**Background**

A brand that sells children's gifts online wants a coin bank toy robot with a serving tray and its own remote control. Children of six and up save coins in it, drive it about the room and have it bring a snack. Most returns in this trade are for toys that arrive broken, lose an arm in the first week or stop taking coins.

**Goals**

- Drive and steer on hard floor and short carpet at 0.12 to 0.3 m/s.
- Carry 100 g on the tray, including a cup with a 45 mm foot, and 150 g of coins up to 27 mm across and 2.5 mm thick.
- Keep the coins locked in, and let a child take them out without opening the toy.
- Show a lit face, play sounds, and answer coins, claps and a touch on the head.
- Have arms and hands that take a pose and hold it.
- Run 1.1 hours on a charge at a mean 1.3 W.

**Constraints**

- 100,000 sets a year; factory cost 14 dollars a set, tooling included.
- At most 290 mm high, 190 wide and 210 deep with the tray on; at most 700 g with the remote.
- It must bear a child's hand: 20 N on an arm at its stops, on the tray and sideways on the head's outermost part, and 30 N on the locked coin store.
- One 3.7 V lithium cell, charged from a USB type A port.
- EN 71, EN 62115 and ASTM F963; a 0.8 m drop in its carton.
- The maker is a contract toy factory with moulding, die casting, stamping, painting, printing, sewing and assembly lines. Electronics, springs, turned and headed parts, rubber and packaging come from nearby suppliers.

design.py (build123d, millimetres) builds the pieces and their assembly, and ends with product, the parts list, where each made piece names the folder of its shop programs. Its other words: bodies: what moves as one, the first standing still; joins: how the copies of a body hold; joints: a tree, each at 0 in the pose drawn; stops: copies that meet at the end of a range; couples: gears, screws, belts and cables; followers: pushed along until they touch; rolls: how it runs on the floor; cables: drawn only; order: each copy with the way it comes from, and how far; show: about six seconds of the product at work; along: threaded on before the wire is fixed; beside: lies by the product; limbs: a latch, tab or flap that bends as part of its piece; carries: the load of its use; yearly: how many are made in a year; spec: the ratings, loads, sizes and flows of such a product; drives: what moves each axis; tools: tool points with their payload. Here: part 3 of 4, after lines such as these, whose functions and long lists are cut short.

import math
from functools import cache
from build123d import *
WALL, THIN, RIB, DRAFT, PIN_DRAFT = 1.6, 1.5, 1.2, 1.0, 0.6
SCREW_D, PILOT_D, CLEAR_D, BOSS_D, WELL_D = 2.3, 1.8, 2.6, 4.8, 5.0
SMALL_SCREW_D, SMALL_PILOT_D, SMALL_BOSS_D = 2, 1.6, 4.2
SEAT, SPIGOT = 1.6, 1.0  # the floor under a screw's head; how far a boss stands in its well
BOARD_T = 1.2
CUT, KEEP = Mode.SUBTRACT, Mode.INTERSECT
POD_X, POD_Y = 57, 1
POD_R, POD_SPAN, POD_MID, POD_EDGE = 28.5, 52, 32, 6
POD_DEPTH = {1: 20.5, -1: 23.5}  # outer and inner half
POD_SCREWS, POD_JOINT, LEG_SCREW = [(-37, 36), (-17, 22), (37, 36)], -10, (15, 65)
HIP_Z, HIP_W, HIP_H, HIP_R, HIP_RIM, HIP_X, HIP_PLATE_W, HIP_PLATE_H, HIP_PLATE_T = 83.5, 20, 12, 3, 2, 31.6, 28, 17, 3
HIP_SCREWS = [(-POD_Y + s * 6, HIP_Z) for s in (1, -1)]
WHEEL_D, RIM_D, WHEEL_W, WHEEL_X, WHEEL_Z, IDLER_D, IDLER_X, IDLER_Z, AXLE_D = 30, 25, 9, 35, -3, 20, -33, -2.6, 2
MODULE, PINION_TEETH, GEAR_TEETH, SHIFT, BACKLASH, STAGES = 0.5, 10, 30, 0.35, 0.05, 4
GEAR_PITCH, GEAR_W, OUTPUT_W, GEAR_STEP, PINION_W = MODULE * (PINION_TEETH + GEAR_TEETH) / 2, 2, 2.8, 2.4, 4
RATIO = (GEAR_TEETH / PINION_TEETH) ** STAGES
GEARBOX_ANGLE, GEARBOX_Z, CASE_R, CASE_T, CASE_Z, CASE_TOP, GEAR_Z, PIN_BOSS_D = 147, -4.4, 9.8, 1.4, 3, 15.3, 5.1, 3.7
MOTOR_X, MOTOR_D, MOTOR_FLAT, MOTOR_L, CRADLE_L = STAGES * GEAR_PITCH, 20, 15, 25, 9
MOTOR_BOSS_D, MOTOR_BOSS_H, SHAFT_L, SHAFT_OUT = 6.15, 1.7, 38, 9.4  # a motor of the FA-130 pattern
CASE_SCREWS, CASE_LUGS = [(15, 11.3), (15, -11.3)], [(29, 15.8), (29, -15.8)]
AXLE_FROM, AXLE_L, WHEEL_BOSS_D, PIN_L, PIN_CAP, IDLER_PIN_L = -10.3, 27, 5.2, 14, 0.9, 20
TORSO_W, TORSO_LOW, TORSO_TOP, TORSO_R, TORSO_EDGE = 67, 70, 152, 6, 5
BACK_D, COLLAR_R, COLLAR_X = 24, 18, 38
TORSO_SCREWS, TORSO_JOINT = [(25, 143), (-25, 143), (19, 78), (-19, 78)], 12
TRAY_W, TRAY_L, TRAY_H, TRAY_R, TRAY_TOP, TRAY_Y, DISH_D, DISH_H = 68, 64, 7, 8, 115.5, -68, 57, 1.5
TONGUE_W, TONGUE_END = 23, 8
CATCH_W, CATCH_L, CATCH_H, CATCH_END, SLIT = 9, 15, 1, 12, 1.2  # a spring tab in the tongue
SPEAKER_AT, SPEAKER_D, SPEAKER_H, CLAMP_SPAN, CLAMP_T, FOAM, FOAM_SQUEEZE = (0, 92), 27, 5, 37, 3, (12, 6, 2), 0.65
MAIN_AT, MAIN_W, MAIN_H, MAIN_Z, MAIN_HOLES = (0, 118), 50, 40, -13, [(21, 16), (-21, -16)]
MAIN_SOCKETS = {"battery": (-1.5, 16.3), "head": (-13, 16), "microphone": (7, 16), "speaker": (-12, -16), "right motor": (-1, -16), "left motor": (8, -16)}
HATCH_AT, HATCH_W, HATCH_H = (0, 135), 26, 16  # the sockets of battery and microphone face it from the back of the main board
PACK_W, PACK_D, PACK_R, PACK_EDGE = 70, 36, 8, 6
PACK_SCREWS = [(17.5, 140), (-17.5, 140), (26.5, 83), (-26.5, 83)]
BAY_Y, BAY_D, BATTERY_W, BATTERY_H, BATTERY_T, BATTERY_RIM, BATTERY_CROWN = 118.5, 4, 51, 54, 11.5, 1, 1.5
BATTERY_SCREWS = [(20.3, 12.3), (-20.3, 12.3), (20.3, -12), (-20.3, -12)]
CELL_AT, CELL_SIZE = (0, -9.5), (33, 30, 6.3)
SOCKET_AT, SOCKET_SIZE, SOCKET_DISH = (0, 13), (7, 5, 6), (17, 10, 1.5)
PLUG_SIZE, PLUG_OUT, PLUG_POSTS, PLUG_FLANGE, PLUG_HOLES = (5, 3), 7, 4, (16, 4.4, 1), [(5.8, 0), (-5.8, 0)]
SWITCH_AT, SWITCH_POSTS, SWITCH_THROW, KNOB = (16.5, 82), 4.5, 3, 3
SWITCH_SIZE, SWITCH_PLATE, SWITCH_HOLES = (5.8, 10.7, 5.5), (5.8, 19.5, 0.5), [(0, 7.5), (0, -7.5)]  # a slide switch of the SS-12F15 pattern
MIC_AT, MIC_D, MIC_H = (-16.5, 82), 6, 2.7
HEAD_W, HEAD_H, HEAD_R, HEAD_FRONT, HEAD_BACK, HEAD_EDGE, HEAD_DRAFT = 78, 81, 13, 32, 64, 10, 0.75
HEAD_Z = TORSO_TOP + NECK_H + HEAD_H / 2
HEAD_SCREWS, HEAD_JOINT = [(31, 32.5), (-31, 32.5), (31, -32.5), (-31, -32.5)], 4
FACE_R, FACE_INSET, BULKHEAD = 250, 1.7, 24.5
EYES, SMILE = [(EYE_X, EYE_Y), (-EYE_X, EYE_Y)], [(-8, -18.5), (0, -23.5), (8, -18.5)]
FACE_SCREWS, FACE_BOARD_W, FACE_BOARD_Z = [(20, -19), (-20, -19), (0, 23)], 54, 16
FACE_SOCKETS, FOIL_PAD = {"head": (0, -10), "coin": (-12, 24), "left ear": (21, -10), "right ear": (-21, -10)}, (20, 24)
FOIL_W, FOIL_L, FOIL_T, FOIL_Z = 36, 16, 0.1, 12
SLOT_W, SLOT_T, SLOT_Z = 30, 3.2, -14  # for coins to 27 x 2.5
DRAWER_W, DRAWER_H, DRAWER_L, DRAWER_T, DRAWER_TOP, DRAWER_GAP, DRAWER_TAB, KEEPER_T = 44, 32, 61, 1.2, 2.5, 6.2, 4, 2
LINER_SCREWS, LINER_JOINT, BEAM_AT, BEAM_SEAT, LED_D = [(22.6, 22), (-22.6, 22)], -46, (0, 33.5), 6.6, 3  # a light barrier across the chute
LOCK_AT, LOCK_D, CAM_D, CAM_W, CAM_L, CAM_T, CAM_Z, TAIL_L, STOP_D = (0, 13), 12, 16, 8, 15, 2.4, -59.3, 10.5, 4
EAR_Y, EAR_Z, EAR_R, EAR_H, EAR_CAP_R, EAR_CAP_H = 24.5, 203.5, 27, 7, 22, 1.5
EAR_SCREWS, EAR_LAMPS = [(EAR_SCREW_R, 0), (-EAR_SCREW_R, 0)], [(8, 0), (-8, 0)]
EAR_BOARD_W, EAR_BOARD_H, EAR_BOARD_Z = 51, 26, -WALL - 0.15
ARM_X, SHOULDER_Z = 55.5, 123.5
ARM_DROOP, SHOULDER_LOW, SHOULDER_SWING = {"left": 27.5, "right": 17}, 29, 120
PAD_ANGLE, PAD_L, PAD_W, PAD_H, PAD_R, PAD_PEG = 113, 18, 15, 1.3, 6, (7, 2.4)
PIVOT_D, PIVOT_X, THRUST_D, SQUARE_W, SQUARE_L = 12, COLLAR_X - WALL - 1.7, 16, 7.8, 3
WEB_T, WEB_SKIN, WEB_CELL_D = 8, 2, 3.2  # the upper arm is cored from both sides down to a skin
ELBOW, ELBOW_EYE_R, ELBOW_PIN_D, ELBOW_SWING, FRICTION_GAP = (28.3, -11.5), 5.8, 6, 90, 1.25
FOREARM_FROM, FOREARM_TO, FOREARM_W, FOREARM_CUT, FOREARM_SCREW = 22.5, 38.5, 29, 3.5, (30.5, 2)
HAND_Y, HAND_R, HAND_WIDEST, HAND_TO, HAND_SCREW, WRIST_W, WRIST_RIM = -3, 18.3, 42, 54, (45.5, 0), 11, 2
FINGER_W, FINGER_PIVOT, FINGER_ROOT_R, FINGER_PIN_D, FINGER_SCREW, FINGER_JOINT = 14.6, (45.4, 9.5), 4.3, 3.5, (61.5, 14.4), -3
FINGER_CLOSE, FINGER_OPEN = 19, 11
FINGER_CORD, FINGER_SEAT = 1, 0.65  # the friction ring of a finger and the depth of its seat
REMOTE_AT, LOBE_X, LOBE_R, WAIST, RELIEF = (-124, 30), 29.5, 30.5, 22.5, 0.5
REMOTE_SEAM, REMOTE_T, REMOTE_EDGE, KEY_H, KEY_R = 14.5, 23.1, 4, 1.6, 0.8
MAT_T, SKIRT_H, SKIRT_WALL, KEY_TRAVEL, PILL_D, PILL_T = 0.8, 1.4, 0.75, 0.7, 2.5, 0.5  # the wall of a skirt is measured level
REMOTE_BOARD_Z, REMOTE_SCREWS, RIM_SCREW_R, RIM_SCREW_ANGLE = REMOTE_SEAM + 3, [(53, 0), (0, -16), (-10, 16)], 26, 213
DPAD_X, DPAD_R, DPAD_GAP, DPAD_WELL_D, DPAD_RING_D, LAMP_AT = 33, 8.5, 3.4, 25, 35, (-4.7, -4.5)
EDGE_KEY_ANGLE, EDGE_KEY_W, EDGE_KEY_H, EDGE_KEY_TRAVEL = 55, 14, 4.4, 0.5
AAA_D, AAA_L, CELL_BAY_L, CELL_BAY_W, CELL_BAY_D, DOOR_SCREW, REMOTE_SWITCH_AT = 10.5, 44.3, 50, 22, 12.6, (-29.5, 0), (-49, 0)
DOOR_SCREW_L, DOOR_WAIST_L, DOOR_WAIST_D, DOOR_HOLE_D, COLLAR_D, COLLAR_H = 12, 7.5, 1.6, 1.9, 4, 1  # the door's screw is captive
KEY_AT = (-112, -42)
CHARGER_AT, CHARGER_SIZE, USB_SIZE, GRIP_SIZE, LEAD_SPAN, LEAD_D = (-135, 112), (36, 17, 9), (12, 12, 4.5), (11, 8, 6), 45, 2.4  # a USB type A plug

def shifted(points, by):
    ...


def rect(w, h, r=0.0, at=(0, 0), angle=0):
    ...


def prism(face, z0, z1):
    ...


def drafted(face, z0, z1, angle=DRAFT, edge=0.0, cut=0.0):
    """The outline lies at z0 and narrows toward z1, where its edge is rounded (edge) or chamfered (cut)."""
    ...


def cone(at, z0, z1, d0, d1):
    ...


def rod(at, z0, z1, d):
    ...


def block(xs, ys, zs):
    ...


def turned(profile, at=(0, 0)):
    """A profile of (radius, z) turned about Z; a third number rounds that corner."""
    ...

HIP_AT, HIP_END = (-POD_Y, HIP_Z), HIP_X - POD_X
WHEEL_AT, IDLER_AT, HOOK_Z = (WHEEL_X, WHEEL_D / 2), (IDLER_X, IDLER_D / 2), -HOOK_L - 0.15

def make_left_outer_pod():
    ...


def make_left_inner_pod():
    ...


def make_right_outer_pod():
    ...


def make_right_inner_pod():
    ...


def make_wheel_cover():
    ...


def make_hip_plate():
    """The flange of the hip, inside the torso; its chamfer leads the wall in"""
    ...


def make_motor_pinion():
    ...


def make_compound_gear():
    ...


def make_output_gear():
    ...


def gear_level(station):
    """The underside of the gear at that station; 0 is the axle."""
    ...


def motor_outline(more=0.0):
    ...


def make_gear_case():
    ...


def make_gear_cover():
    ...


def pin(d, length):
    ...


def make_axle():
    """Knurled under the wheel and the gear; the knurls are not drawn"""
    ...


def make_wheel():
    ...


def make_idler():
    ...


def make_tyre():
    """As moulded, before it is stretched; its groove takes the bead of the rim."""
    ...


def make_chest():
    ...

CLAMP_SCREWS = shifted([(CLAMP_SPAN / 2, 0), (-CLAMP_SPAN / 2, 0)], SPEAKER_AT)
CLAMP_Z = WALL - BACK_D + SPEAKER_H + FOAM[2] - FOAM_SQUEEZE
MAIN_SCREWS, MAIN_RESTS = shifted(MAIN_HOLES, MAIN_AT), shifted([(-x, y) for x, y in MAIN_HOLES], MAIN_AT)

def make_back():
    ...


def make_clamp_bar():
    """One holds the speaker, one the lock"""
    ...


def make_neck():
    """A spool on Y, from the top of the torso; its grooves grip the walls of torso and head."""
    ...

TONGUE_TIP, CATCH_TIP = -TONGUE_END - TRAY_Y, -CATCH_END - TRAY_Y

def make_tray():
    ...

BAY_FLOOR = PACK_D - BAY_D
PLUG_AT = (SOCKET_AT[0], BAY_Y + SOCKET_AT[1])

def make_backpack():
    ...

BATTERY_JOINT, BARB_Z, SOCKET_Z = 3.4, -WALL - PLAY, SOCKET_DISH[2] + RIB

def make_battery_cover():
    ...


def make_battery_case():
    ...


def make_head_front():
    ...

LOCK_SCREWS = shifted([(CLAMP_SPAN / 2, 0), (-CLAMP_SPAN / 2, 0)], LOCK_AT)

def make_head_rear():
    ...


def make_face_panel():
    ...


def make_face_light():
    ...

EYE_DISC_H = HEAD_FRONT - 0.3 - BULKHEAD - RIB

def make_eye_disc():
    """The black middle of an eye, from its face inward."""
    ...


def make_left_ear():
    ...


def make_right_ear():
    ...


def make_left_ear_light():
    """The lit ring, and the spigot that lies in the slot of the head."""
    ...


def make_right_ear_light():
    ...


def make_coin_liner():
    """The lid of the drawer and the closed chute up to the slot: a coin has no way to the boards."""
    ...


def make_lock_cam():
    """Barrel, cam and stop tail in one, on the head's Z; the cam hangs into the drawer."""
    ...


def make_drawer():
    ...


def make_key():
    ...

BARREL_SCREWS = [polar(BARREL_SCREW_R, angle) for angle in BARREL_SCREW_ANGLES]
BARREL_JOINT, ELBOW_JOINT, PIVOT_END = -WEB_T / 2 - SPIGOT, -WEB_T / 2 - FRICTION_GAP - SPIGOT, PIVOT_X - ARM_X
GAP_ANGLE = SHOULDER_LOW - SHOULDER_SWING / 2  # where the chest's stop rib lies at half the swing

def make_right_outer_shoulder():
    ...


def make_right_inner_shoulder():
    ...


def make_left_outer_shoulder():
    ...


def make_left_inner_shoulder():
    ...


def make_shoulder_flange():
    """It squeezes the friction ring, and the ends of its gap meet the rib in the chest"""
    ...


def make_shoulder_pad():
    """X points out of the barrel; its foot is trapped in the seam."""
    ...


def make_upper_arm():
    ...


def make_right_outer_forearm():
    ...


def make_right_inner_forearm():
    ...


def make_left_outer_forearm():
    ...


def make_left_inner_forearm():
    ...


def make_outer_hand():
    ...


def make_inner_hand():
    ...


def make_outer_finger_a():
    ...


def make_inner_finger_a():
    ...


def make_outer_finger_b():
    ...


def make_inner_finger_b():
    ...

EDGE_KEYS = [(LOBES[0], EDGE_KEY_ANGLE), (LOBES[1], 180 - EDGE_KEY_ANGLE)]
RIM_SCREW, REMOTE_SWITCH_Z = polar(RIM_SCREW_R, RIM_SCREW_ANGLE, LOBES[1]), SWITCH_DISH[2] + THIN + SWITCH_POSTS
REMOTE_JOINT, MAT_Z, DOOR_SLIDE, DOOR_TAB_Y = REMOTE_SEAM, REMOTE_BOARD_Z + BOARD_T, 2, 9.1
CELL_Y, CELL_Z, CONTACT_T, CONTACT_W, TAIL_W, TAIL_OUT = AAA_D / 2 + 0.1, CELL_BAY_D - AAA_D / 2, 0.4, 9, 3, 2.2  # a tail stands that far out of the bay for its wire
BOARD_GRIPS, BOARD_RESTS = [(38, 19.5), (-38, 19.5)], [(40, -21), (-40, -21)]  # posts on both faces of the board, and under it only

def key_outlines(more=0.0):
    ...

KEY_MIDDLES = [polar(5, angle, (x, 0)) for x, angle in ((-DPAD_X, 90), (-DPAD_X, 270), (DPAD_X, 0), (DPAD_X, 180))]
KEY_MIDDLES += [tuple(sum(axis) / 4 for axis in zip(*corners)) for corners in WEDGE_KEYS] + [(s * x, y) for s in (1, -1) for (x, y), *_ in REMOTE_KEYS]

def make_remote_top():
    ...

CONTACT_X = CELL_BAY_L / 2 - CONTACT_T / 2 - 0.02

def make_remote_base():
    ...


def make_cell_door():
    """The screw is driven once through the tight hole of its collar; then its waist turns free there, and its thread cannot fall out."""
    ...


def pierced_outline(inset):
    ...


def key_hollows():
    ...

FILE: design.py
def make_keypad():
    """Sixteen keys on thin skirts. A carbon pill is moulded onto the stem of each, and closes its comb on the board."""
    top = REMOTE_T + RELIEF + KEY_H - MAT_Z
    with BuildPart() as pad:
        add(prism(pierced_outline(3), 0, MAT_T))
        add([drafted(key, MAT_T + SKIRT_H, top, edge=0.5) for key in key_outlines()])
        add([drafted(key, MAT_T, MAT_T + SKIRT_H, 45) for key in key_outlines(SKIRT_H)])
        add(key_hollows() + [rod(LAMP_AT, 0, MAT_T, 4.4), *[rod(at, 0, MAT_T, 2.8) for at in BOARD_GRIPS]], mode=CUT)
        add([rod(at, KEY_TRAVEL + PILL_T, MAT_T + SKIRT_H, PILL_D) for at in KEY_MIDDLES])
    return pad.part


EDGE_KEY_R = LOBE_R - THIN - 1.45  # the face of its flange


def make_edge_key():
    """Z points out of the remote."""
    with BuildPart() as key:
        add([prism(rect(EDGE_KEY_W + 2.4, EDGE_KEY_H + 1.2), -1, 0), drafted(rect(EDGE_KEY_W, EDGE_KEY_H, 1.5), 0, THIN + 2.2, edge=0.8)])
        add([drafted(rect(4, EDGE_KEY_H - 2.4, at=(s * 3.6, 0)), -1, THIN + 0.8) for s in (1, -1)], mode=CUT)
    return key.part


# ================================================================ Circuit boards, bare
def board(outline, holes):
    with BuildPart() as part:
        extrude(outline, BOARD_T, (0, 0, 1))
        add([rod(at, 0, BOARD_T, CLEAR_D) for at in holes], mode=CUT)
    return part.part


def make_main_board():
    return board(rect(MAIN_W, MAIN_H, 2), MAIN_HOLES)


def make_face_board():
    return board(rect(FACE_BOARD_W, FACE_BOARD_W, 5), FACE_SCREWS)


def make_ear_board():
    return board(rect(EAR_BOARD_W, EAR_BOARD_H, 3), EAR_SCREWS)


def make_remote_board():
    with BuildPart() as part:
        extrude(pierced_outline(3), BOARD_T, (0, 0, 1))
    return part.part


# ================================================================ Bought parts
def solid(*adds, less=()):
    with BuildPart() as part:
        add(adds)
        if less:
            add(less, mode=CUT)
    return part.part


def screw_from(profile, d):
    top = profile[-1][1]
    return solid(turned(profile), less=[prism(rect(d, 0.22 * d, angle=angle), top - 0.35 * d, top) for angle in (0, 90)])


def screw(d, length):
    return screw_from([(0, -length), (0.1 * d, -length), (d / 2, 0.8 * d - length), (d / 2, 0), (0.95 * d, 0), (0.95 * d, 0.48 * d), (0.63 * d, 0.83 * d), (0, 0.83 * d)], d)


def captive_screw():
    r, waist = SCREW_D / 2, DOOR_WAIST_D / 2
    return screw_from([(0, -DOOR_SCREW_L), (r - 0.5, -DOOR_SCREW_L), (r, 0.8 - DOOR_SCREW_L), (r, -DOOR_WAIST_L), (waist, -DOOR_WAIST_L), (waist, -1.4), (waist + 1.4, 0), (0, 0)], SCREW_D)


def key_pill():
    return solid(rod((0, 0), 0, PILL_T, PILL_D))


def charger():
    """The charging circuit lies in the body of the USB plug."""
    length, w, h = CHARGER_SIZE
    body = Solid.extrude(Plane.YZ * rect(w, h, 1.2, (0, h / 2)), (-length, 0, 0))
    shell, mouth = (Solid.extrude(Plane.YZ.offset(-length - start) * rect(USB_SIZE[1] - less, USB_SIZE[2] - less, 0.3, (0, h / 2)), (start - USB_SIZE[0], 0, 0)) for start, less in ((0, 0), (3, 0.6)))
    return solid(body, shell, less=[mouth])


def charging_plug():
    length, w, h = GRIP_SIZE
    grip, nose = (Solid.extrude(Plane.YZ * rect(*size, r, (0, h / 2)), (reach, 0, 0)) for size, r, reach in (((w, h), 1, length), (PLUG_SIZE, 0, length + PLUG_OUT - 2)))
    ribs = [(r, -z - dz) for z in range(0, 6, 2) for r, dz in ((2.6 - z / 8, 0), (2.6 - z / 8, 1.2), (1.6, 1.2), (1.6, 2))]
    return solid(grip, nose, turned([(0, 0), *ribs, (0, -6)]).moved(Pos(0, 0, h / 2) * Rot(0, 90, 0)))


def o_ring(d, cord):
    return solid(Solid.make_torus((d + cord) / 2, cord / 2))


def motor_can():
    can = prism(motor_outline().moved(Pos(-MOTOR_X, 0)), -MOTOR_L, 0)
    return solid(can, rod((0, 0), 0, MOTOR_BOSS_H, MOTOR_BOSS_D), rod((0, 0), -MOTOR_L - 2.3, -MOTOR_L, 10), less=[rod((0, 0), -SHAFT_L, MOTOR_BOSS_H, AXLE_D + 0.06)])


def switch_body():
    """From its face down; the knob slides along Y."""
    track = [prism(rect(KNOB + 0.1, KNOB + SWITCH_THROW), -2, 0), prism(rect(KNOB + 1.1, KNOB + SWITCH_THROW + 2), -2, -0.5)]
    return solid(prism(rect(*SWITCH_SIZE[:2]), -SWITCH_SIZE[2], 0), prism(rect(*SWITCH_PLATE[:2], 1), -SWITCH_PLATE[2], 0), less=track + [rod(at, -1, 0, 2.2) for at in SWITCH_HOLES])


def switch_knob(height):
    return solid(prism(rect(KNOB, KNOB), -0.6, height), prism(rect(KNOB + 1, KNOB + 1.8), -1.95, -0.55))


PLUG_SEAT = -WALL - PLUG_POSTS  # the face of its flange, from the floor of the bay


def battery_plug():
    back = PLUG_SEAT - PLUG_FLANGE[2]
    return solid(prism(rect(*PLUG_SIZE), back, PLUG_OUT), prism(rect(*PLUG_FLANGE[:2], 1), back, PLUG_SEAT), less=[rod(at, back, PLUG_SEAT, 2.2) for at in PLUG_HOLES])


def led():
    """The 3 mm package, from the back of its flange."""
    return solid(turned([(0, 0), (1.9, 0), (1.9, 1), (LED_D / 2, 1), (LED_D / 2, 5.2, 1.4), (0, 5.2)]))


def edge_switch():
    return solid(block((-3, 3), (0.3, REMOTE_BOARD_Z - REMOTE_SEAM), (-5, -1.8)), less=[rod((0, 1.7), -1.8, -2.5 - EDGE_KEY_TRAVEL, 1.9)])


def edge_button():
    return solid(rod((0, 1.7), -2.5, -1, 1.8))


def contact(*poles):
    """A plate across X with a barbed tail up through the roof of the bay; each pole is (y, how far its spring or dome stands out)."""
    ys = [y for y, _ in poles]
    plate = block((-CONTACT_T / 2, CONTACT_T / 2), (min(ys) - CONTACT_W / 2, max(ys) + CONTACT_W / 2), (-3.8, AAA_D / 2))
    tail = block((-CONTACT_T / 2, CONTACT_T / 2 + 0.6), (-TAIL_W / 2, TAIL_W / 2), (AAA_D / 2 - 1, AAA_D / 2 + THIN + TAIL_OUT))
    return solid(plate, tail, *[cone((0, y), 0, out, 6 if out > 2 else 4, 3.5 if out > 2 else 3).moved(Rot(0, 90, 0)) for y, out in poles])


def aaa_cell():
    return solid(turned([(0, 0), (4.75, 0), (5.15, 0.5), (5.15, 42.6), (4.75, 43.1), (1.85, 43.1), (1.85, AAA_L), (0, AAA_L)]))


# ================================================================ Where everything lies
SIDES = {"left": 1, "right": -1}  # the sign of x; copy 1 is on the left, copy 2 on the right


def frame(origin, x, z):
    return Plane(origin=origin, x_dir=x, z_dir=z).location


TORSO = frame((0, 0, 0), (1, 0, 0), (0, -1, 0))
HEAD = Pos(0, 0, HEAD_Z) * TORSO
PACK = frame((0, BACK_D, 0), (-1, 0, 0), (0, 1, 0))
BATTERY = PACK * Pos(0, BAY_Y, BAY_FLOOR)
REMOTE = Pos(*REMOTE_AT) * Rot(0, 0, 90)
CHARGING = Pos(*CHARGER_AT)
FLIP = Rot(0, 180, 0)  # Z the other way, Y still up
POD = {s: frame((s * POD_X, POD_Y, 0), (0, 1, 0), (1, 0, 0)) for s in (1, -1)}
GEARBOX = {s: POD[s] * Pos(*WHEEL_AT, s * GEARBOX_Z) * Rot(0, 0, GEARBOX_ANGLE) * Rot(90 - 90 * s, 0, 0) for s in (1, -1)}
EAR = {s: Pos(s * HEAD_W / 2, 0, EAR_Z) * Rot(0, 0, s * HEAD_DRAFT) * frame((s * 0.02, EAR_Y, 0), (0, 1, 0), (1, 0, 0)) for s in (1, -1)}
ARM = {s: frame((s * ARM_X, 0, SHOULDER_Z), (0, -1, 0), (-1, 0, 0)) * Rot(0, 0, -ARM_DROOP[name]) for name, s in SIDES.items()}
HAND = {s: ARM[s] * Pos(0, HAND_Y) for s in (1, -1)}
OVER = Rot(180, 0, 0)
BEAM = {s: HEAD * Pos(*BEAM_AT, SLOT_Z + s * (BEAM_SEAT + 1)) * (FLIP if s > 0 else Pos()) for s in (1, -1)}  # in front of the chute and behind it
EDGE_KEY = [REMOTE * Pos(*at, REMOTE_SEAM) * Rot(0, 0, angle) * frame((EDGE_KEY_R, 0, 0), (0, 1, 0), (1, 0, 0)) for at, angle in EDGE_KEYS]
POWER_SWITCH = PACK * Pos(*SWITCH_AT, PACK_D - WALL - SWITCH_POSTS)
REMOTE_SWITCH = REMOTE * Pos(*REMOTE_SWITCH_AT, REMOTE_SWITCH_Z) * FLIP
DOME, SPRING = 0.8, 2 * CONTACT_X - 0.8 - AAA_L


def driven(place, points, z, way):
    """Screws whose heads bear at z, going in along Z (way 1) or against it."""
    return [place * Pos(*at, z) * (OVER if way > 0 else Pos()) for at in points]


def in_wells(place, points, joint, way):
    return driven(place, points, joint - way * SEAT, way)


if __name__ == "__main__":
    L, R = 1, -1
    hip_screw, long_screw, short_screw = (screw(SCREW_D, length) for length in (10, 8, 6))
    small_screw, tiny_screw = screw(SMALL_SCREW_D, 6), screw(SMALL_SCREW_D, 5)
    cover, hip_plate, gear_case, gear_cover = make_wheel_cover(), make_hip_plate(), make_gear_case(), make_gear_cover()
    pinion, compound, output, axle = make_motor_pinion(), make_compound_gear(), make_output_gear(), make_axle()
    wheel, tyre, idler, gear_pin, idler_pin = make_wheel(), make_tyre(), make_idler(), pin(AXLE_D, PIN_L), pin(AXLE_D, IDLER_PIN_L)
    motor, shaft = motor_can(), solid(rod((0, 0), SHAFT_OUT - SHAFT_L, SHAFT_OUT, AXLE_D))
    flange, pad, upper_arm, outer_hand, inner_hand = make_shoulder_flange(), make_shoulder_pad(), make_upper_arm(), make_outer_hand(), make_inner_hand()
    fingers_a, fingers_b = (make_outer_finger_a(), make_inner_finger_a()), (make_outer_finger_b(), make_inner_finger_b())
    shoulder_ring, elbow_ring, finger_ring = o_ring(PIVOT_D, 2), o_ring(ELBOW_PIN_D, 1.5), o_ring(FINGER_PIN_D, FINGER_CORD)
    bar, eye, ear_board = make_clamp_bar(), make_eye_disc(), make_ear_board()
    edge_key, cell, side_switch, side_button, pill = make_edge_key(), aaa_cell(), edge_switch(), edge_button(), key_pill()
    assembly = Compound(children=[
        TORSO * make_chest(),  # Chest-1
        TORSO * make_back(),  # Back-1
        *[place * long_screw for place in in_wells(TORSO, TORSO_SCREWS, TORSO_JOINT, 1)],  # Torso screw
        TORSO * Pos(*SPEAKER_AT, WALL - BACK_D) * solid(turned([(SPEAKER_D / 2 - 2, 0), (SPEAKER_D / 2, 0), (SPEAKER_D / 2, 2), (7, 3), (7, SPEAKER_H), (0, SPEAKER_H), (0, 1.5)])),  # Speaker-1
        TORSO * Pos(*SPEAKER_AT, CLAMP_Z) * solid(prism(rect(*FOAM[:2]), -FOAM[2], 0)),  # Speaker pad-1
        TORSO * Pos(*SPEAKER_AT, CLAMP_Z) * bar,  # Clamp bar-1
        *[place * long_screw for place in driven(TORSO, CLAMP_SCREWS, CLAMP_Z + CLAMP_T, -1)],  # Speaker screw
        TORSO * Pos(*MAIN_AT, MAIN_Z) * make_main_board(),  # Main board-1
        *[place * short_screw for place in driven(TORSO, MAIN_SCREWS, MAIN_Z + BOARD_T, -1)],  # Board screw
        Pos(0, TRAY_Y, TRAY_TOP - TRAY_H) * make_tray(),  # Tray-1
        PACK * make_backpack(),  # Backpack-1
        *[place * long_screw for place in in_wells(PACK, PACK_SCREWS, 0, -1)],  # Backpack screw
        POWER_SWITCH * switch_body(),  # Power switch-1
        POWER_SWITCH * Pos(0, SWITCH_THROW / 2) * switch_knob(8),  # Power knob-1
        *[place * tiny_screw for switch in (POWER_SWITCH, REMOTE_SWITCH) for place in driven(switch, SWITCH_HOLES, -SWITCH_PLATE[2], 1)],  # Switch screw
        PACK * solid(rod(MIC_AT, PACK_D - WALL - MIC_H, PACK_D - WALL, MIC_D)),  # Microphone-1
        BATTERY * Pos(*SOCKET_AT) * battery_plug(),  # Battery plug-1
        *[place * tiny_screw for place in driven(BATTERY * Pos(*SOCKET_AT), PLUG_HOLES, PLUG_SEAT - PLUG_FLANGE[2], 1)],  # Plug screw
        BATTERY * make_battery_cover(),  # Battery cover-1
        BATTERY * make_battery_case(),  # Battery case-1
        BATTERY * Pos(*CELL_AT, THIN) * solid(drafted(rect(*CELL_SIZE[:2], 1), 0, CELL_SIZE[2], edge=0.8)),  # Cell-1
        BATTERY * Pos(*SOCKET_AT, SOCKET_Z) * solid(prism(rect(*SOCKET_SIZE[:2]), 0, SOCKET_SIZE[2]), less=[prism(rect(PLUG_SIZE[0] + 0.1, PLUG_SIZE[1] + 0.1), 0, 4.6)]),  # Battery socket-1
        *[place * small_screw for place in in_wells(BATTERY, BATTERY_SCREWS, BATTERY_JOINT, 1)],  # Battery screw

        TORSO * Pos(0, TORSO_TOP) * make_neck(),  # Neck-1
        HEAD * make_head_front(),  # Head front-1
        HEAD * make_head_rear(),  # Head rear-1
        *[place * long_screw for place in in_wells(HEAD, HEAD_SCREWS, HEAD_JOINT, 1)],  # Head screw
        HEAD * make_face_panel(),  # Face panel-1
        HEAD * make_face_light(),  # Face light-1
        *[HEAD * Pos(*at, BULKHEAD + RIB + EYE_DISC_H) * OVER * eye for at in EYES],  # Eye disc
        HEAD * Pos(0, 0, FACE_BOARD_Z - BOARD_T) * make_face_board(),  # Face board-1

        *[place * long_screw for place in driven(HEAD, FACE_SCREWS, FACE_BOARD_Z - BOARD_T, 1)],  # Face screw
        HEAD * Pos(0, HEAD_H / 2 - WALL) * Rot(HEAD_DRAFT, 0, 0) * solid(block((-FOIL_W / 2, FOIL_W / 2), (-FOIL_T, 0), (FOIL_Z - FOIL_L / 2, FOIL_Z + FOIL_L / 2))),  # Touch foil-1
        EAR[L] * make_left_ear(),  # Left ear-1
        EAR[R] * make_right_ear(),  # Right ear-1
        EAR[L] * make_left_ear_light(),  # Left ear light-1
        EAR[R] * make_right_ear_light(),  # Right ear light-1
        *[EAR[s] * (Pos() if s == L else FLIP) * Pos(0, 0, EAR_BOARD_Z - BOARD_T) * ear_board for s in (L, R)],  # Ear board
        *[place * long_screw for s in (L, R) for place in driven(EAR[s], EAR_SCREWS, s * (EAR_BOARD_Z - BOARD_T), s)],  # Ear screw
        HEAD * make_coin_liner(),  # Coin liner-1
        *[place * long_screw for place in in_wells(HEAD, LINER_SCREWS, LINER_JOINT, -1)],  # Liner screw
        BEAM[-1] * led(),  # Coin emitter-1
        BEAM[1] * led(),  # Coin sensor-1
        Pos(0, HEAD_BACK, HEAD_Z + DRAWER_TOP) * Rot(0, 0, 180) * make_drawer(),  # Drawer-1
        HEAD * Pos(*LOCK_AT) * make_lock_cam(),  # Lock cam-1
        HEAD * Pos(*LOCK_AT, CAM_Z - FRICTION_GAP / 2) * o_ring(LOCK_D, 1.5),  # Lock ring-1
        HEAD * Pos(*LOCK_AT, CAM_Z + CAM_T) * bar,  # Clamp bar-2
        *[place * long_screw for place in driven(HEAD, LOCK_SCREWS, CAM_Z + CAM_T + CLAMP_T, -1)],  # Lock screw
        Pos(*KEY_AT) * Rot(0, 0, 200) * make_key(),  # Key-1

        POD[L] * make_left_outer_pod(),  # Left outer pod-1
        POD[L] * make_left_inner_pod(),  # Left inner pod-1
        POD[R] * make_right_outer_pod(),  # Right outer pod-1
        POD[R] * make_right_inner_pod(),  # Right inner pod-1
        *[POD[s] * (Pos() if s == L else FLIP) * Pos(0, POD_MID, POD_DEPTH[1]) * cover for s in (L, R)],  # Wheel cover
        *[place * long_screw for s in (L, R) for place in in_wells(POD[s], POD_SCREWS, s * POD_JOINT, -s)],  # Pod screw
        *[place * long_screw for s in (L, R) for place in in_wells(POD[s], [LEG_SCREW], 0, s)],  # Leg screw
        *[POD[s] * Pos(*HIP_AT, s * HIP_END) * (FLIP if s == L else Pos()) * hip_plate for s in (L, R)],  # Hip plate
        *[place * hip_screw for s in (L, R) for place in driven(POD[s], HIP_SCREWS, s * (HIP_END - HIP_PLATE_T), s)],  # Hip screw
        *[GEARBOX[s] * gear_case for s in (L, R)],  # Gear case
        *[GEARBOX[s] * gear_cover for s in (L, R)],  # Gear cover
        *[place * long_screw for s in (L, R) for place in driven(GEARBOX[s], CASE_SCREWS, CASE_TOP + CASE_T, -1)],  # Case screw
        *[place * long_screw for s in (L, R) for place in driven(GEARBOX[s], CASE_LUGS, CASE_Z, 1)],  # Gearbox screw
        *[GEARBOX[s] * Pos(MOTOR_X, 0, CASE_Z) * motor for s in (L, R)],  # Motor
        *[GEARBOX[s] * Pos(MOTOR_X, 0, CASE_Z) * shaft for s in (L, R)],  # Motor shaft
        *[GEARBOX[s] * Pos(MOTOR_X, 0, GEAR_Z + 0.1) * pinion for s in (L, R)],  # Motor pinion
        *[GEARBOX[s] * Pos(k * GEAR_PITCH, 0, gear_level(k)) * compound for s in (L, R) for k in range(1, STAGES)],  # Compound gear
        *[GEARBOX[s] * Pos(k * GEAR_PITCH, 0, CASE_Z) * gear_pin for s in (L, R) for k in range(1, STAGES)],  # Gear pin
        *[GEARBOX[s] * Pos(0, 0, gear_level(0)) * output for s in (L, R)],  # Output gear
        *[GEARBOX[s] * Pos(0, 0, AXLE_FROM) * axle for s in (L, R)],  # Axle
        *[GEARBOX[s] * Pos(0, 0, WHEEL_Z) * wheel for s in (L, R)],  # Wheel
        *[GEARBOX[s] * Pos(0, 0, WHEEL_Z) * tyre for s in (L, R)],  # Tyre
        *[POD[s] * Pos(*IDLER_AT, s * IDLER_Z) * idler for s in (L, R)],  # Idler
        *[POD[s] * Pos(*IDLER_AT, s * IDLER_Z - IDLER_PIN_L / 2) * idler_pin for s in (L, R)],  # Idler pin

        ARM[L] * make_left_outer_shoulder(),  # Left outer shoulder-1
        ARM[L] * make_left_inner_shoulder(),  # Left inner shoulder-1
        ARM[R] * make_right_outer_shoulder(),  # Right outer shoulder-1
        ARM[R] * make_right_inner_shoulder(),  # Right inner shoulder-1
        *[place * long_screw for s in (L, R) for place in in_wells(ARM[s], BARREL_SCREWS, -s * BARREL_JOINT, -s)],  # Shoulder screw
        *[ARM[s] * Rot(0, 0, PAD_ANGLE) * pad for s in (L, R)],  # Shoulder pad
        *[ARM[s] * Pos(0, 0, s * (ARM_X - (PIVOT_X + COLLAR_X - WALL) / 2)) * shoulder_ring for s in (L, R)],  # Shoulder ring
        *[ARM[s] * Rot(0, 0, GAP_ANGLE) * Pos(0, 0, -s * PIVOT_END) * (Pos() if s == L else OVER) * flange for s in (L, R)],  # Shoulder flange
        *[place * long_screw for s in (L, R) for place in driven(ARM[s], [(0, 0)], s * (SQUARE_L + SEAT - PIVOT_END), -s)],  # Flange screw
        *[ARM[s] * upper_arm for s in (L, R)],  # Upper arm
        *[ARM[s] * Pos(*ELBOW, s * (WEB_T + FRICTION_GAP) / 2) * elbow_ring for s in (L, R)],  # Elbow ring
        ARM[L] * make_left_outer_forearm(),  # Left outer forearm-1
        ARM[L] * make_left_inner_forearm(),  # Left inner forearm-1
        ARM[R] * make_right_outer_forearm(),  # Right outer forearm-1
        ARM[R] * make_right_inner_forearm(),  # Right inner forearm-1
        *[place * long_screw for s in (L, R) for place in in_wells(ARM[s], [ELBOW], -s * ELBOW_JOINT, -s)],  # Elbow screw
        *[place * long_screw for s in (L, R) for place in in_wells(ARM[s], [FOREARM_SCREW], 0, -s)],  # Forearm screw
        *[place * outer_hand for place in (HAND[L] * OVER, HAND[R])],  # Outer hand
        *[place * inner_hand for place in (HAND[L] * OVER, HAND[R])],  # Inner hand
        *[place * long_screw for s in (L, R) for place in in_wells(HAND[s], [HAND_SCREW], s * SPIGOT, -s)],  # Hand screw
        *[place * Pos(FINGER_PIVOT[0], s * FINGER_PIVOT[1], (FINGER_W - FINGER_SEAT + 0.15) / 2) * finger_ring for place in (HAND[L] * OVER, HAND[R]) for s in (1, -1)],  # Finger ring
        *[place * fingers_a[0] for place in (HAND[L] * OVER, HAND[R])],  # Outer finger A
        *[place * fingers_a[1] for place in (HAND[L] * OVER, HAND[R])],  # Inner finger A
        *[place * fingers_b[0] for place in (HAND[L], HAND[R] * OVER)],  # Outer finger B
        *[place * fingers_b[1] for place in (HAND[L], HAND[R] * OVER)],  # Inner finger B
        *[p * long_screw for place in (HAND[L] * OVER, HAND[R]) for p in in_wells(place, [FINGER_SCREW], FINGER_JOINT, 1)],  # Finger screw
        *[p * long_screw for place in (HAND[L], HAND[R] * OVER) for p in in_wells(place, [FINGER_SCREW], -FINGER_JOINT, -1)],  # Finger screw

        REMOTE * make_remote_base(),  # Remote base-1
        REMOTE * make_remote_top(),  # Remote top-1
        *[place * long_screw for place in in_wells(REMOTE, [*REMOTE_SCREWS, RIM_SCREW], REMOTE_JOINT, 1)],  # Remote screw
        REMOTE * Pos(0, 0, REMOTE_BOARD_Z) * make_remote_board(),  # Remote board-1
        REMOTE * Pos(0, 0, MAT_Z) * make_keypad(),  # Keypad-1
        *[REMOTE * Pos(*at, MAT_Z + KEY_TRAVEL) * pill for at in KEY_MIDDLES],  # Key pill
        REMOTE * Pos(*LAMP_AT, MAT_Z) * led(),  # Remote lamp-1
        *[place * edge_key for place in EDGE_KEY],  # Edge key
        *[place * side_switch for place in EDGE_KEY],  # Edge switch
        *[place * side_button for place in EDGE_KEY],  # Edge button
        REMOTE_SWITCH * switch_body(),  # Remote switch-1
        REMOTE_SWITCH * Pos(0, SWITCH_THROW / 2) * switch_knob(7),  # Remote knob-1
        REMOTE * Pos(-CONTACT_X, CELL_Y, CELL_Z) * contact((0, SPRING)),  # Minus contact-1
        REMOTE * Pos(-CONTACT_X, -CELL_Y, CELL_Z) * contact((0, DOME)),  # Plus contact-1
        REMOTE * Pos(CONTACT_X, 0, CELL_Z) * Rot(0, 0, 180) * contact((CELL_Y, SPRING), (-CELL_Y, DOME)),  # Bridge contact-1
        *[REMOTE * Rot(0, 0, turn) * Pos(SPRING - CONTACT_X, CELL_Y, CELL_Z) * Rot(0, 90, 0) * cell for turn in (0, 180)],  # Remote cell
        REMOTE * make_cell_door(),  # Cell door-1
        REMOTE * Pos(*DOOR_SCREW) * OVER * captive_screw(),  # Door screw-1
        CHARGING * charger(),  # Charger-1
        CHARGING * Pos(LEAD_SPAN) * charging_plug(),  # Charging plug-1
    ])


# ================================================================ The product
WHITE, RED, BLACK, GREEN, GREY = "#f3f2f4 plastic", "#c9304f plastic", "#111111 plastic", "#22f5a0 plastic", "#3c3c3e plastic"
MADE = [  # material, finish, pieces
    ("ABS", WHITE, ["Chest", "Back", "Backpack", "Neck", "Tray", "Clamp bar", "Battery cover", "Battery case", "Head front", "Head rear", "Coin liner", "Drawer",
                    "Key", "Wheel cover", "Hip plate", "Wheel", "Remote top", "Remote base", "Cell door",
                    *[f"{hand} {half} {part}" for hand in ("Left", "Right") for half in ("outer", "inner") for part in ("shoulder", "forearm")]]),
    ("ABS", RED, ["Left ear", "Right ear", "Shoulder pad", "Upper arm", "Outer hand", "Inner hand", "Outer finger A", "Inner finger A", "Outer finger B", "Inner finger B",
                  "Left outer pod", "Left inner pod", "Right outer pod", "Right inner pod"]),
    ("ABS", GREY, ["Edge key"]),
    ("PC", BLACK, ["Face panel", "Eye disc"]),
    ("PC", GREEN, ["Face light", "Left ear light", "Right ear light"]),
    ("acetal (POM)", WHITE, ["Gear case", "Gear cover", "Motor pinion", "Compound gear", "Output gear", "Idler", "Shoulder flange", "Lock cam"]),
    ("TPE", GREY, ["Tyre"]),
    ("silicone", GREY, ["Keypad"]),
    ("FR4", "green", ["Main board", "Face board", "Ear board", "Remote board"]),
    ("cold-heading steel C10C", "nickel", ["Axle"]),
]
MOTOR = "130 brushed motor 3.7 V 1.2 W, 9000 rpm, with knurled shaft and 100 nF capacitor"
SLIDE_SWITCH, REMOTE_SLIDE = "slide switch SPDT 6 V 3 A, holes 15 apart, knob 8 long", "slide switch SPDT 6 V 0.3 A, holes 15 apart, knob 7 long"
TACT_SWITCH = "side-push tact switch 6 x 3.2, 12 V 50 mA"
CHARGER = "USB charging lead for one lithium cell: 5 V in, 4.2 V 400 mA CC/CV out, ends at C/10, no current into or out of a reversed cell, with charge lamp and keyed 2-pin plug"


def bought(name, material, finish, grams, **more):
    return {"bought": name, "material": material, "finish": finish, "grams": grams, **more}


pieces = {
    **{name: {"folder": name.lower().replace(" ", "_"), "material": material, "finish": finish} for material, finish, names in MADE for name in names},
    **{f"{use} screw": {"bought": "TAPPING 2.3x8"} for use in (
        "Torso", "Speaker", "Backpack", "Head", "Face", "Ear", "Liner", "Lock", "Pod", "Leg", "Case", "Gearbox", "Shoulder", "Flange", "Elbow", "Forearm", "Hand", "Finger", "Remote")},
    "Hip screw": {"bought": "TAPPING 2.3x10"}, "Board screw": {"bought": "TAPPING 2.3x6"},
    "Battery screw": {"bought": "TAPPING 2x6"}, "Switch screw": {"bought": "TAPPING 2x5"}, "Plug screw": {"bought": "TAPPING 2x5"},
    "Door screw": bought("captive countersunk tapping screw 2.3 x 12 for battery doors, waisted to 1.6", "steel", "zinc steel", 0.3,
                         threads=[{"male": True, "d": SCREW_D, "pitch": -1, "from": [0, 0, -DOOR_WAIST_L], "to": [0, 0, -DOOR_SCREW_L]}]),
    "Gear pin": {"bought": "ISO2338 2x14"}, "Idler pin": {"bought": "ISO2338 2x20"},
    "Shoulder ring": {"bought": "ORING 12x2"}, "Elbow ring": {"bought": "ORING 6x1.5"}, "Finger ring": {"bought": "ORING 3.5x1"}, "Lock ring": {"bought": "ORING 12x1.5"},
    "Motor": bought(MOTOR, "steel", "zinc steel", 16), "Motor shaft": bought(MOTOR, "steel", "steel", 0.9),
    "Speaker": bought("speaker 27 mm 8 ohm 0.5 W", "steel", "zinc steel", 6),
    "Speaker pad": bought("self-adhesive foam pad 12 x 6 x 2", "foam", GREY, 0.02),
    "Microphone": bought("electret microphone 6 x 2.7", "aluminium", "aluminium", 0.3),
    "Power switch": bought(SLIDE_SWITCH, "steel", "zinc steel", 1), "Power knob": bought(SLIDE_SWITCH, "PA6", BLACK, 0.1),
    "Remote switch": bought(REMOTE_SLIDE, "steel", "zinc steel", 1), "Remote knob": bought(REMOTE_SLIDE, "PA6", BLACK, 0.1),
    "Cell": bought("rechargeable lithium pouch cell 3.7 V 500 mAh 10C, with 3 A protection board, which its own thermistor also opens", "aluminium", "aluminium", 11),
    "Battery plug": bought("keyed 2-pin panel plug with flange, 2 mm pitch, 3 A", "PA6", WHITE, 0.3), "Battery socket": bought("keyed 2-pin socket, 2 mm pitch, 3 A", "PA6", WHITE, 0.3),
    "Charger": bought(CHARGER, "ABS", BLACK, 6), "Charging plug": bought(CHARGER, "PVC", BLACK, 1),
    "Coin emitter": bought("infrared LED 3 mm 940 nm 1.2 V 8 mA", "acrylic", "clear", 0.1), "Coin sensor": bought("phototransistor 3 mm 940 nm with daylight filter", "acrylic", BLACK, 0.1),
    "Touch foil": bought("self-adhesive copper foil 36 x 16", "copper", "copper", 0.5),
    "Key pill": bought("conductive carbon rubber contact pill 2.5 x 0.5, under 100 ohm", "silicone", BLACK, 0.003),
    "Remote lamp": bought("red LED 3 mm 2 V 5 mA", "acrylic", "red plastic", 0.1),
    "Edge switch": bought(TACT_SWITCH, "PA6", BLACK, 0.2), "Edge button": bought(TACT_SWITCH, "PA6", BLACK, 0.01),
    "Remote cell": {"bought": "CELL AAA"},
    "Plus contact": bought("AAA battery contact, domed, barbed tail", "steel", "nickel", 0.3),
    "Minus contact": bought("AAA battery contact, conical spring 8 free, barbed tail", "spring steel", "nickel", 0.4),
    "Bridge contact": bought("AAA twin battery contact, conical spring 8 free, barbed tail", "spring steel", "nickel", 0.7),
}


def point(place, x=0.0, y=0.0, z=0.0):
    return [round(v, 3) for v in (place * Pos(x, y, z)).position]


def heading(place, x=0.0, y=0.0, z=0.0):
    return [round(v, 4) for v in ((place * Pos(x, y, z)).position - place.position).normalized()]


def copies(piece, count, side=1):
    """The copies of a piece of which each side has that many."""
    first = 1 if side > 0 else count + 1
    return [f"{piece}-{k}" for k in range(first, first + count)]


def put(names, way, travel=30, **more):
    return {"put": [names] if isinstance(names, str) else names, "from": way, "travel": travel, **more}


def group(name, first, *steps):
    return {"group": name, "steps": [{"put": [first]}, *steps]}


def hinge(name, on, moves, at, axis, **more):
    return {"name": name, "type": "hinge", "on": on, "moves": moves, "at": at, "axis": axis, **more}


FRONT, REAR, UP, DOWN, ACROSS = [0, -1, 0], [0, 1, 0], [0, 0, 1], [0, 0, -1], [-1, 0, 0]
bodies, joins, joints, stops, couples, drives, order = {"frame": ["Chest-1"]}, [], [], [], [], [], []

for hand, s in SIDES.items():
    n, Hand, out, inward = (1 if s > 0 else 2), hand.title(), [s, 0, 0], [-s, 0, 0]
    # ---- The drive
    train = [f"Output gear-{n}", *copies("Compound gear", STAGES - 1, s), f"Motor pinion-{n}"]
    axes = [f"{hand} wheel", *[f"{hand} gear {k}" for k in range(1, STAGES)], f"{hand} motor"]
    bodies |= {axis: [gear] for axis, gear in zip(axes, train)} | {f"{hand} idler": [f"Idler-{n}"]}
    bodies[axes[0]] += [f"Axle-{n}", f"Wheel-{n}", f"Tyre-{n}"]
    bodies[axes[-1]] += [f"Motor shaft-{n}"]
    joints += [hinge(axis, "frame", axis, point(GEARBOX[s], k * GEAR_PITCH, 0, gear_level(k) + 1), [1, 0, 0]) for k, axis in enumerate(axes)]
    joints += [hinge(f"{hand} idler", "frame", f"{hand} idler", point(POD[s], *IDLER_AT, s * IDLER_Z), [1, 0, 0])]
    couples += [{"follows": axes[k + 1], "drive": axes[k], "ratio": -GEAR_TEETH / PINION_TEETH, "between": [train[k + 1], train[k]]} for k in range(STAGES)]
    # The motor gives 0.7 mN m at 9000 rpm, and 1.25 at its driver's limit of 0.5 A; each stage passes 90%.
    drives += [{"joint": axes[0], "by": [f"Motor-{n}", f"Motor shaft-{n}"], "rated": 0.037, "peak": 0.066, "speed": round(9000 * 6 / RATIO), "brake": False}]
    joins += [[f"Motor pinion-{n}", f"Motor shaft-{n}", "press"], [f"Output gear-{n}", f"Axle-{n}", "press"], [f"Wheel-{n}", f"Axle-{n}", "press"], [f"Wheel cover-{n}", f"{Hand} outer pod-1", "snap"],
              [f"Tyre-{n}", f"Wheel-{n}", "press"]]  # the tyre is stretched over the rim
    order += [
        group(f"{hand} wheel", f"Wheel-{n}", put(f"Tyre-{n}", inward, 12)),
        group(f"{hand} axle", f"Axle-{n}", put(f"Output gear-{n}", out, 12)),
        group(f"{hand} gearbox", f"Gear case-{n}", put([f"Motor-{n}", f"Motor shaft-{n}"], inward), put(copies("Gear pin", STAGES - 1, s), out),
              *[put(gear, out) for gear in train[:0:-1]], put(f"@{hand} axle", out), put(f"Gear cover-{n}", out), put(copies("Case screw", 2, s), out), put(f"@{hand} wheel", inward)),
        group(f"{hand} leg", f"{Hand} outer pod-1", put(f"Idler pin-{n}", inward, 40), put(f"Idler-{n}", inward), put(f"@{hand} gearbox", inward, 40), put(copies("Gearbox screw", 2, s), inward, 40),
              put(f"{Hand} inner pod-1", inward, 40), put(copies("Pod screw", 3, s), out, 45), put(f"Leg screw-{n}", inward, 40), put(f"Wheel cover-{n}", out),
              put(f"Hip plate-{n}", inward), put(copies("Hip screw", 2, s), inward))]
    # ---- The arm: each joint is posed by hand and kept by friction; elbow and fingers clear the leg once the shoulder is raised
    shoulder, elbow = f"{hand} shoulder", f"{hand} elbow"
    low = ARM_DROOP[hand] - SHOULDER_LOW
    bodies[f"{hand} upper arm"] = [f"{Hand} outer shoulder-1", f"{Hand} inner shoulder-1", *copies("Shoulder screw", 2, s),
                                   *[f"{name}-{n}" for name in ("Shoulder pad", "Shoulder ring", "Shoulder flange", "Flange screw", "Upper arm")]]
    bodies[f"{hand} forearm"] = [f"{Hand} outer forearm-1", f"{Hand} inner forearm-1", *[f"{name}-{n}" for name in ("Elbow ring", "Elbow screw", "Forearm screw", "Outer hand", "Inner hand", "Hand screw")],
                                 *copies("Finger ring", 2, s)]
    joints += [hinge(shoulder, "frame", f"{hand} upper arm", [s * COLLAR_X, 0, SHOULDER_Z], ACROSS, range=[low, low + SHOULDER_SWING], holds_by=[f"Shoulder ring-{n}", "Chest-1"]),
               hinge(elbow, f"{hand} upper arm", f"{hand} forearm", point(ARM[s], *ELBOW), ACROSS, range=[-ELBOW_SWING, 0], after={shoulder: 75}, holds_by=[f"Elbow ring-{n}", f"Upper arm-{n}"])]
    stops += [{"joint": shoulder, "at": at, "between": [f"Shoulder flange-{n}", "Chest-1"]} for at in (low, low + SHOULDER_SWING)]
    stops += [{"joint": elbow, "at": at, "between": [f"{Hand} outer forearm-1", f"Upper arm-{n}"]} for at in (-ELBOW_SWING, 0)]
    for level, up in (("upper", 1), ("lower", -1)):
        finger, kind = f"{hand} {level} finger", "A" if up * s < 0 else "B"
        bodies[finger] = [f"Outer finger {kind}-{n}", f"Inner finger {kind}-{n}", f"Finger screw-{n + 2 * (kind == 'B')}"]
        ends = sorted([-up * FINGER_CLOSE, up * FINGER_OPEN])
        joints += [hinge(finger, f"{hand} forearm", finger, point(HAND[s], FINGER_PIVOT[0], up * FINGER_PIVOT[1]), ACROSS, range=ends, after={shoulder: 30}, holds_by=[copies("Finger ring", 2, s)[kind == "B"], bodies[finger][0]])]
        stops += [{"joint": finger, "at": at, "between": [bodies[finger][0], f"Outer hand-{n}"]} for at in ends]
        order += [group(finger, bodies[finger][0], put(bodies[finger][1], inward, 15), put(bodies[finger][2], inward, 15))]
    order += [
        group(f"{hand} hand", f"Outer hand-{n}", put(copies("Finger ring", 2, s), inward), put(f"@{hand} upper finger", inward), put(f"@{hand} lower finger", inward), put(f"Inner hand-{n}", inward), put(f"Hand screw-{n}", inward)),
        group(shoulder, f"{Hand} outer shoulder-1", put([f"Upper arm-{n}", f"Shoulder pad-{n}"], inward), put(f"{Hand} inner shoulder-1", inward), put(copies("Shoulder screw", 2, s), inward),
              put(f"Shoulder ring-{n}", inward, 10), put(f"Shoulder flange-{n}", inward, 10), put(f"Flange screw-{n}", inward, 15)),
        group(f"{hand} arm", f"{Hand} outer forearm-1", put(f"@{hand} hand", inward), put(f"@{shoulder}", inward, 40), put(f"Elbow ring-{n}", inward), put(f"{Hand} inner forearm-1", inward),
              put([f"Elbow screw-{n}", f"Forearm screw-{n}"], inward)),
        group(f"{hand} ear", f"{Hand} ear-1", put(f"{Hand} ear light-1", heading(EAR[s], z=-s), 15), put(f"Ear board-{n}", heading(EAR[s], z=-s), 10), put(copies("Ear screw", 2, s), heading(EAR[s], z=-s), 15))]

# ---- Coin bank, tray and switches
bodies |= {"lock": ["Lock cam-1"], "drawer": ["Drawer-1"], "tray": ["Tray-1"], **{f"edge key {n}": [f"Edge key-{n}", f"Edge button-{n}"] for n in (1, 2)},
           "power knob": ["Power knob-1"], "remote knob": ["Remote knob-1"]}
LOCK_POINT, CATCH_ROOT, CATCH_GIVE = point(HEAD, *LOCK_AT, CAM_Z), CATCH_TIP - CATCH_L, 4
# The ramps of its bump push the catch down as the tray goes in or out; some 6 N pull the tray free.
limbs = [{"name": "tray catch", "of": "Tray-1", "box": [[-CATCH_W / 2 - 0.5, CATCH_ROOT, TRAY_H - THIN - 0.5], [CATCH_W / 2 + 0.5, CATCH_TIP + 0.5, TRAY_H + CATCH_H + 0.5]],
          "at": [0, TRAY_Y + CATCH_ROOT, TRAY_TOP - THIN / 2], "axis": ACROSS, "range": [0, CATCH_GIVE]}]
joints += [
    hinge("lock", "frame", "lock", LOCK_POINT, FRONT, range=[0, 90], holds_by=["Lock ring-1", "Lock cam-1"]),
    *[{"name": f"edge key {n}", "type": "slide", "on": "frame", "moves": f"edge key {n}", "at": point(place), "axis": heading(place, z=-1), "range": [0, EDGE_KEY_TRAVEL]} for n, place in enumerate(EDGE_KEY, 1)],
    {"name": "drawer", "type": "slide", "on": "frame", "moves": "drawer", "at": point(HEAD, 0, DRAWER_TOP - DRAWER_H / 2, -HEAD_BACK), "axis": REAR, "range": [0, DRAWER_L + 2], "after": {"lock": 90}, "comes_out": True},
    {"name": "tray", "type": "slide", "on": "frame", "moves": "tray", "at": [0, -TONGUE_END, TRAY_TOP - TRAY_H / 2], "axis": FRONT, "range": [0, 27], "comes_out": True},
    *[{"name": name, "type": "slide", "on": "frame", "moves": name, "at": point(place), "axis": heading(place, y=1), "range": [-SWITCH_THROW, 0]} for name, place in (("power knob", POWER_SWITCH), ("remote knob", REMOTE_SWITCH))]]
stops += [*[{"joint": "lock", "at": at, "between": ["Lock cam-1", "Head rear-1"]} for at in (0, 90)],
          *[{"joint": f"edge key {n}", "at": at, "between": pair} for n in (1, 2) for at, pair in ((0, [f"Edge key-{n}", "Remote base-1"]), (EDGE_KEY_TRAVEL, [f"Edge button-{n}", f"Edge switch-{n}"]))],
          {"joint": "drawer", "at": 0, "between": ["Drawer-1", "Head rear-1"]}, {"joint": "tray", "at": 0, "between": ["Tray-1", "Chest-1"]},
          *[{"joint": f"{name.lower()} knob", "at": at, "between": [f"{name} knob-1", f"{name} switch-1"]} for name in ("Power", "Remote") for at in (-SWITCH_THROW, 0)]]
joins += [["Eye disc-1", "Face light-1", "glue"], ["Eye disc-2", "Face light-1", "glue"], *[[f"Coin {name}-1", "Coin liner-1", "glue"] for name in ("emitter", "sensor")], ["Microphone-1", "Backpack-1", "glue"],
          ["Touch foil-1", "Head front-1", "glue"], ["Speaker pad-1", "Clamp bar-1", "glue"], ["Cell-1", "Battery case-1", "glue"],  # these three stick by adhesive tape
          ["Battery cover-1", "Backpack-1", "snap"], *[[f"{pole} contact-1", "Remote base-1", "press"] for pole in ("Plus", "Minus", "Bridge")],
          *[["Keypad-1", name, "overmould"] for name in copies("Key pill", len(KEY_MIDDLES))],
          *[[name, "Remote board-1", "solder"] for name in ("Remote lamp-1", "Edge switch-1", "Edge switch-2")]]
order += [
    group("liner", "Coin liner-1", put("Coin sensor-1", FRONT, 15), put("Coin emitter-1", REAR, 15)),
    group("back of head", "Head rear-1", put("Drawer-1", REAR, 75), put("Lock ring-1", FRONT, 75), put("Lock cam-1", FRONT, 80, turn={"at": LOCK_POINT, "axis": FRONT, "angle": 90}),
          put("Clamp bar-2", FRONT, 75), put(copies("Lock screw", 2), FRONT, 75), put("@liner", FRONT, 70), put(copies("Liner screw", 2), FRONT, 65),
          put("@left ear", heading(EAR[1], -1), 90), put("@right ear", heading(EAR[-1], -1), 90)),
    group("head", "Head front-1", put("Face light-1", FRONT, 15), put(copies("Eye disc", 2), FRONT, 15), put("Face panel-1", FRONT, 25), put("Face board-1", REAR), put(copies("Face screw", 3), REAR),
          {"put": ["Touch foil-1"], "path": [[0, 0, -2], [0, 30, 0]]}, put("Neck-1", REAR), put("@back of head", REAR, 40), put(copies("Head screw", 4), REAR, 85)),
    group("speaker clamp", "Clamp bar-1", put("Speaker pad-1", REAR, 10)),
    group("back", "Back-1", put("Speaker-1", FRONT, 45), put("@speaker clamp", FRONT, 45), put(copies("Speaker screw", 2), FRONT, 45), put("Main board-1", FRONT, 40), put(copies("Board screw", 2), FRONT, 40)),
    group("backpack", "Backpack-1", put(["Power switch-1", "Power knob-1"], FRONT, 45), put(copies("Switch screw", 2), FRONT, 45),
          put("Microphone-1", FRONT, 45), put("Battery plug-1", FRONT, 45), put(copies("Plug screw", 2), FRONT, 45)),
    group("battery", "Battery case-1", put("Battery socket-1", REAR, 10), put("Cell-1", REAR, 10), put("Battery cover-1", REAR, 20), put(copies("Battery screw", 4), FRONT, 15)),
    group("remote board", "Remote board-1", put("Remote lamp-1", UP, 10), *[put([f"Edge switch-{n}", f"Edge button-{n}"], DOWN, 10) for n in (1, 2)]),
    group("keypad", "Keypad-1", put(copies("Key pill", len(KEY_MIDDLES)), DOWN, 5)),
    group("remote", "Remote base-1", put(["Remote switch-1", "Remote knob-1"], UP), put(["Switch screw-3", "Switch screw-4"], UP), put(["Plus contact-1", "Minus contact-1", "Bridge contact-1"], DOWN), put(copies("Edge key", 2), UP),
          put("@remote board", UP), put("@keypad", UP), put("Remote top-1", UP), put(copies("Remote screw", 4), DOWN), put(copies("Remote cell", 2), DOWN),
          {"put": ["Cell door-1"], "path": [[v * DOOR_SLIDE for v in heading(REMOTE, -1)], [0, 0, -10]]}, put("Door screw-1", DOWN, 15)),
    {"put": ["Chest-1"]}, put("@head", REAR, 80),
    *[{"put": [f"@{hand} {limb}"], "path": [[0, 16, 0], [s * 70, 0, 0]]} for limb in ("arm", "leg") for hand, s in SIDES.items()],
    put("@back", REAR, 90), put(copies("Torso screw", 4), REAR, 90), put("@backpack", REAR, 60), put(copies("Backpack screw", 4), REAR, 60), put("@battery", REAR), put("Tray-1", FRONT, 60),
    put("@remote", UP), put("Key-1", UP), put(["Charger-1", "Charging plug-1"], UP)]

# Rails: the cell gives 3.7 V (0.35 A mean, 1.5 A at most) through its protection board, the plug and the power switch to the main board.
#   That rail feeds the motor driver and the amplifier. A regulator makes 3 V, 140 mA, from it for controller, memory, radio and microphone,
#   and for the head's lamps, touch sensor and light barrier, which stay steady until the cell is down to 3.15 V.
#   The battery module is charged off the robot: the USB lead goes into its socket and gives 4.2 V, 0.4 A.
#   The remote has 3 V, 15 mA, from its two cells through its own switch.
#   On the main board and on the remote's, a transistor in the plus lead blocks a reversed supply.
# Each motor: one bridge of the driver, which has its own dead time and limits it to 0.5 A (0.9 W when stalled);
#   after 0.3 s at that limit it cuts the motor and leaves it free to turn. Two wires through its hip.
# Speaker: the amplifier, two wires. Microphone: its transistor stage, two wires through the hatch.
# Lamps, touch sensor and light barrier: five wires through the neck to the face board; from there two to each ear, four to the barrier, one to the foil.
# At a board each lead ends in the keyed plug of its socket, but for the foil's, which is soldered, as are all the far ends; the plugs' housings are left off
#   The leads of the backpack are plugged in through the hatch, after the torso is shut and before the backpack is seated.
# The power switch cuts the drives. The controller's program is no part of this design: it must start the wheels on a ramp,
#   and stop them on the remote's stop key, a touch on the head or the loss of the radio link.
cables = []
X, Y, Z, WIRE_D, THIN_WIRE_D, PIN_PITCH, PLUGGED = Vector(1, 0, 0), Vector(0, 1, 0), Vector(0, 0, 1), 1, 0.8, 2, 7  # PLUGGED: socket and plug stand that high


def wires(colours, *stations, d=WIRE_D):
    """Wires side by side. A station is (frame, point, way, step from wire to wire). The 40 mm of slack that lets a shell be laid aside is left off"""
    for k, colour in enumerate(colours):
        off = k - (len(colours) - 1) / 2
        through = [["frame", point(place, *(Vector(*at) + step * off)), heading(place, *way)] for place, at, way, step in stations]
        cables.append({"d": d, "finish": f"{colour} plastic", "through": through})


def into(place, at, face, way, step=X * PIN_PITCH):
    """The two stations by which a lead enters its socket, going that way along Z."""
    return [(place, (*at, face - way * height), Z * way, step) for height in (PLUGGED, 0)]


def out_of(*socket):
    return [(place, at, -way, step) for place, at, way, step in into(*socket)[::-1]]


def on_main(name):
    return TORSO, shifted([MAIN_SOCKETS[name]], MAIN_AT)[0], MAIN_Z + BOARD_T, -1


def on_face(name, pin=0):
    return HEAD, shifted([FACE_SOCKETS[name]], (pin * PIN_PITCH, 0))[0], FACE_BOARD_Z - BOARD_T, 1


def through_hatch(name, off=0.0):
    """From the backpack straight into a socket on the back of the main board."""
    at = shifted([MAIN_SOCKETS[name]], (MAIN_AT[0] + off, MAIN_AT[1]))[0]
    return [(TORSO, (*at, -BACK_D - 4), Z, X * PIN_PITCH), *into(TORSO, at, MAIN_Z, 1)]


PAIR, PLUG_END, SWITCH_END, PACK_LANE = ("red", "black"), BAY_FLOOR + PLUG_SEAT - PLUG_FLANGE[2], PACK_D - WALL - SWITCH_POSTS - SWITCH_SIZE[2], 13
# Plus is the pole toward the robot's right in socket and plug alike, and the charging plug is keyed to match
wires(PAIR, *[(BATTERY, (0, y, 6), Y, -X * PIN_PITCH) for y in (CELL_AT[1] + CELL_SIZE[1] / 2, SOCKET_AT[1] - SOCKET_SIZE[1] / 2)])
wires(["red"], (PACK, (*shifted([PLUG_AT], (1, 0))[0], PLUG_END), -Z, X), (PACK, (4, PLUG_AT[1] - 8, 18), -Y, X), (PACK, (SWITCH_AT[0], SWITCH_AT[1] + 10, 18), -Y, X), (PACK, (SWITCH_AT[0], SWITCH_AT[1] + 3, SWITCH_END), Z, X))
wires(["red"], (PACK, (*SWITCH_AT, SWITCH_END), -Z, X), (PACK, (SWITCH_AT[0], SWITCH_AT[1] + 14, PACK_LANE), Y, X), (PACK, (4, HATCH_AT[1] - 11, PACK_LANE), Y, X), *through_hatch("battery", -1.25))
wires(["black"], (PACK, (*shifted([PLUG_AT], (-1, 0))[0], PLUG_END), -Z, X), *through_hatch("battery", 1.25))
wires(PAIR, (PACK, (*MIC_AT, PACK_D - WALL - MIC_H), -Z, -X * PIN_PITCH), (PACK, (MIC_AT[0], MIC_AT[1] + 14, PACK_LANE), Y, -X), (PACK, (-7, HATCH_AT[1] - 11, PACK_LANE), Y, -X),
      *through_hatch("microphone"), d=THIN_WIRE_D)
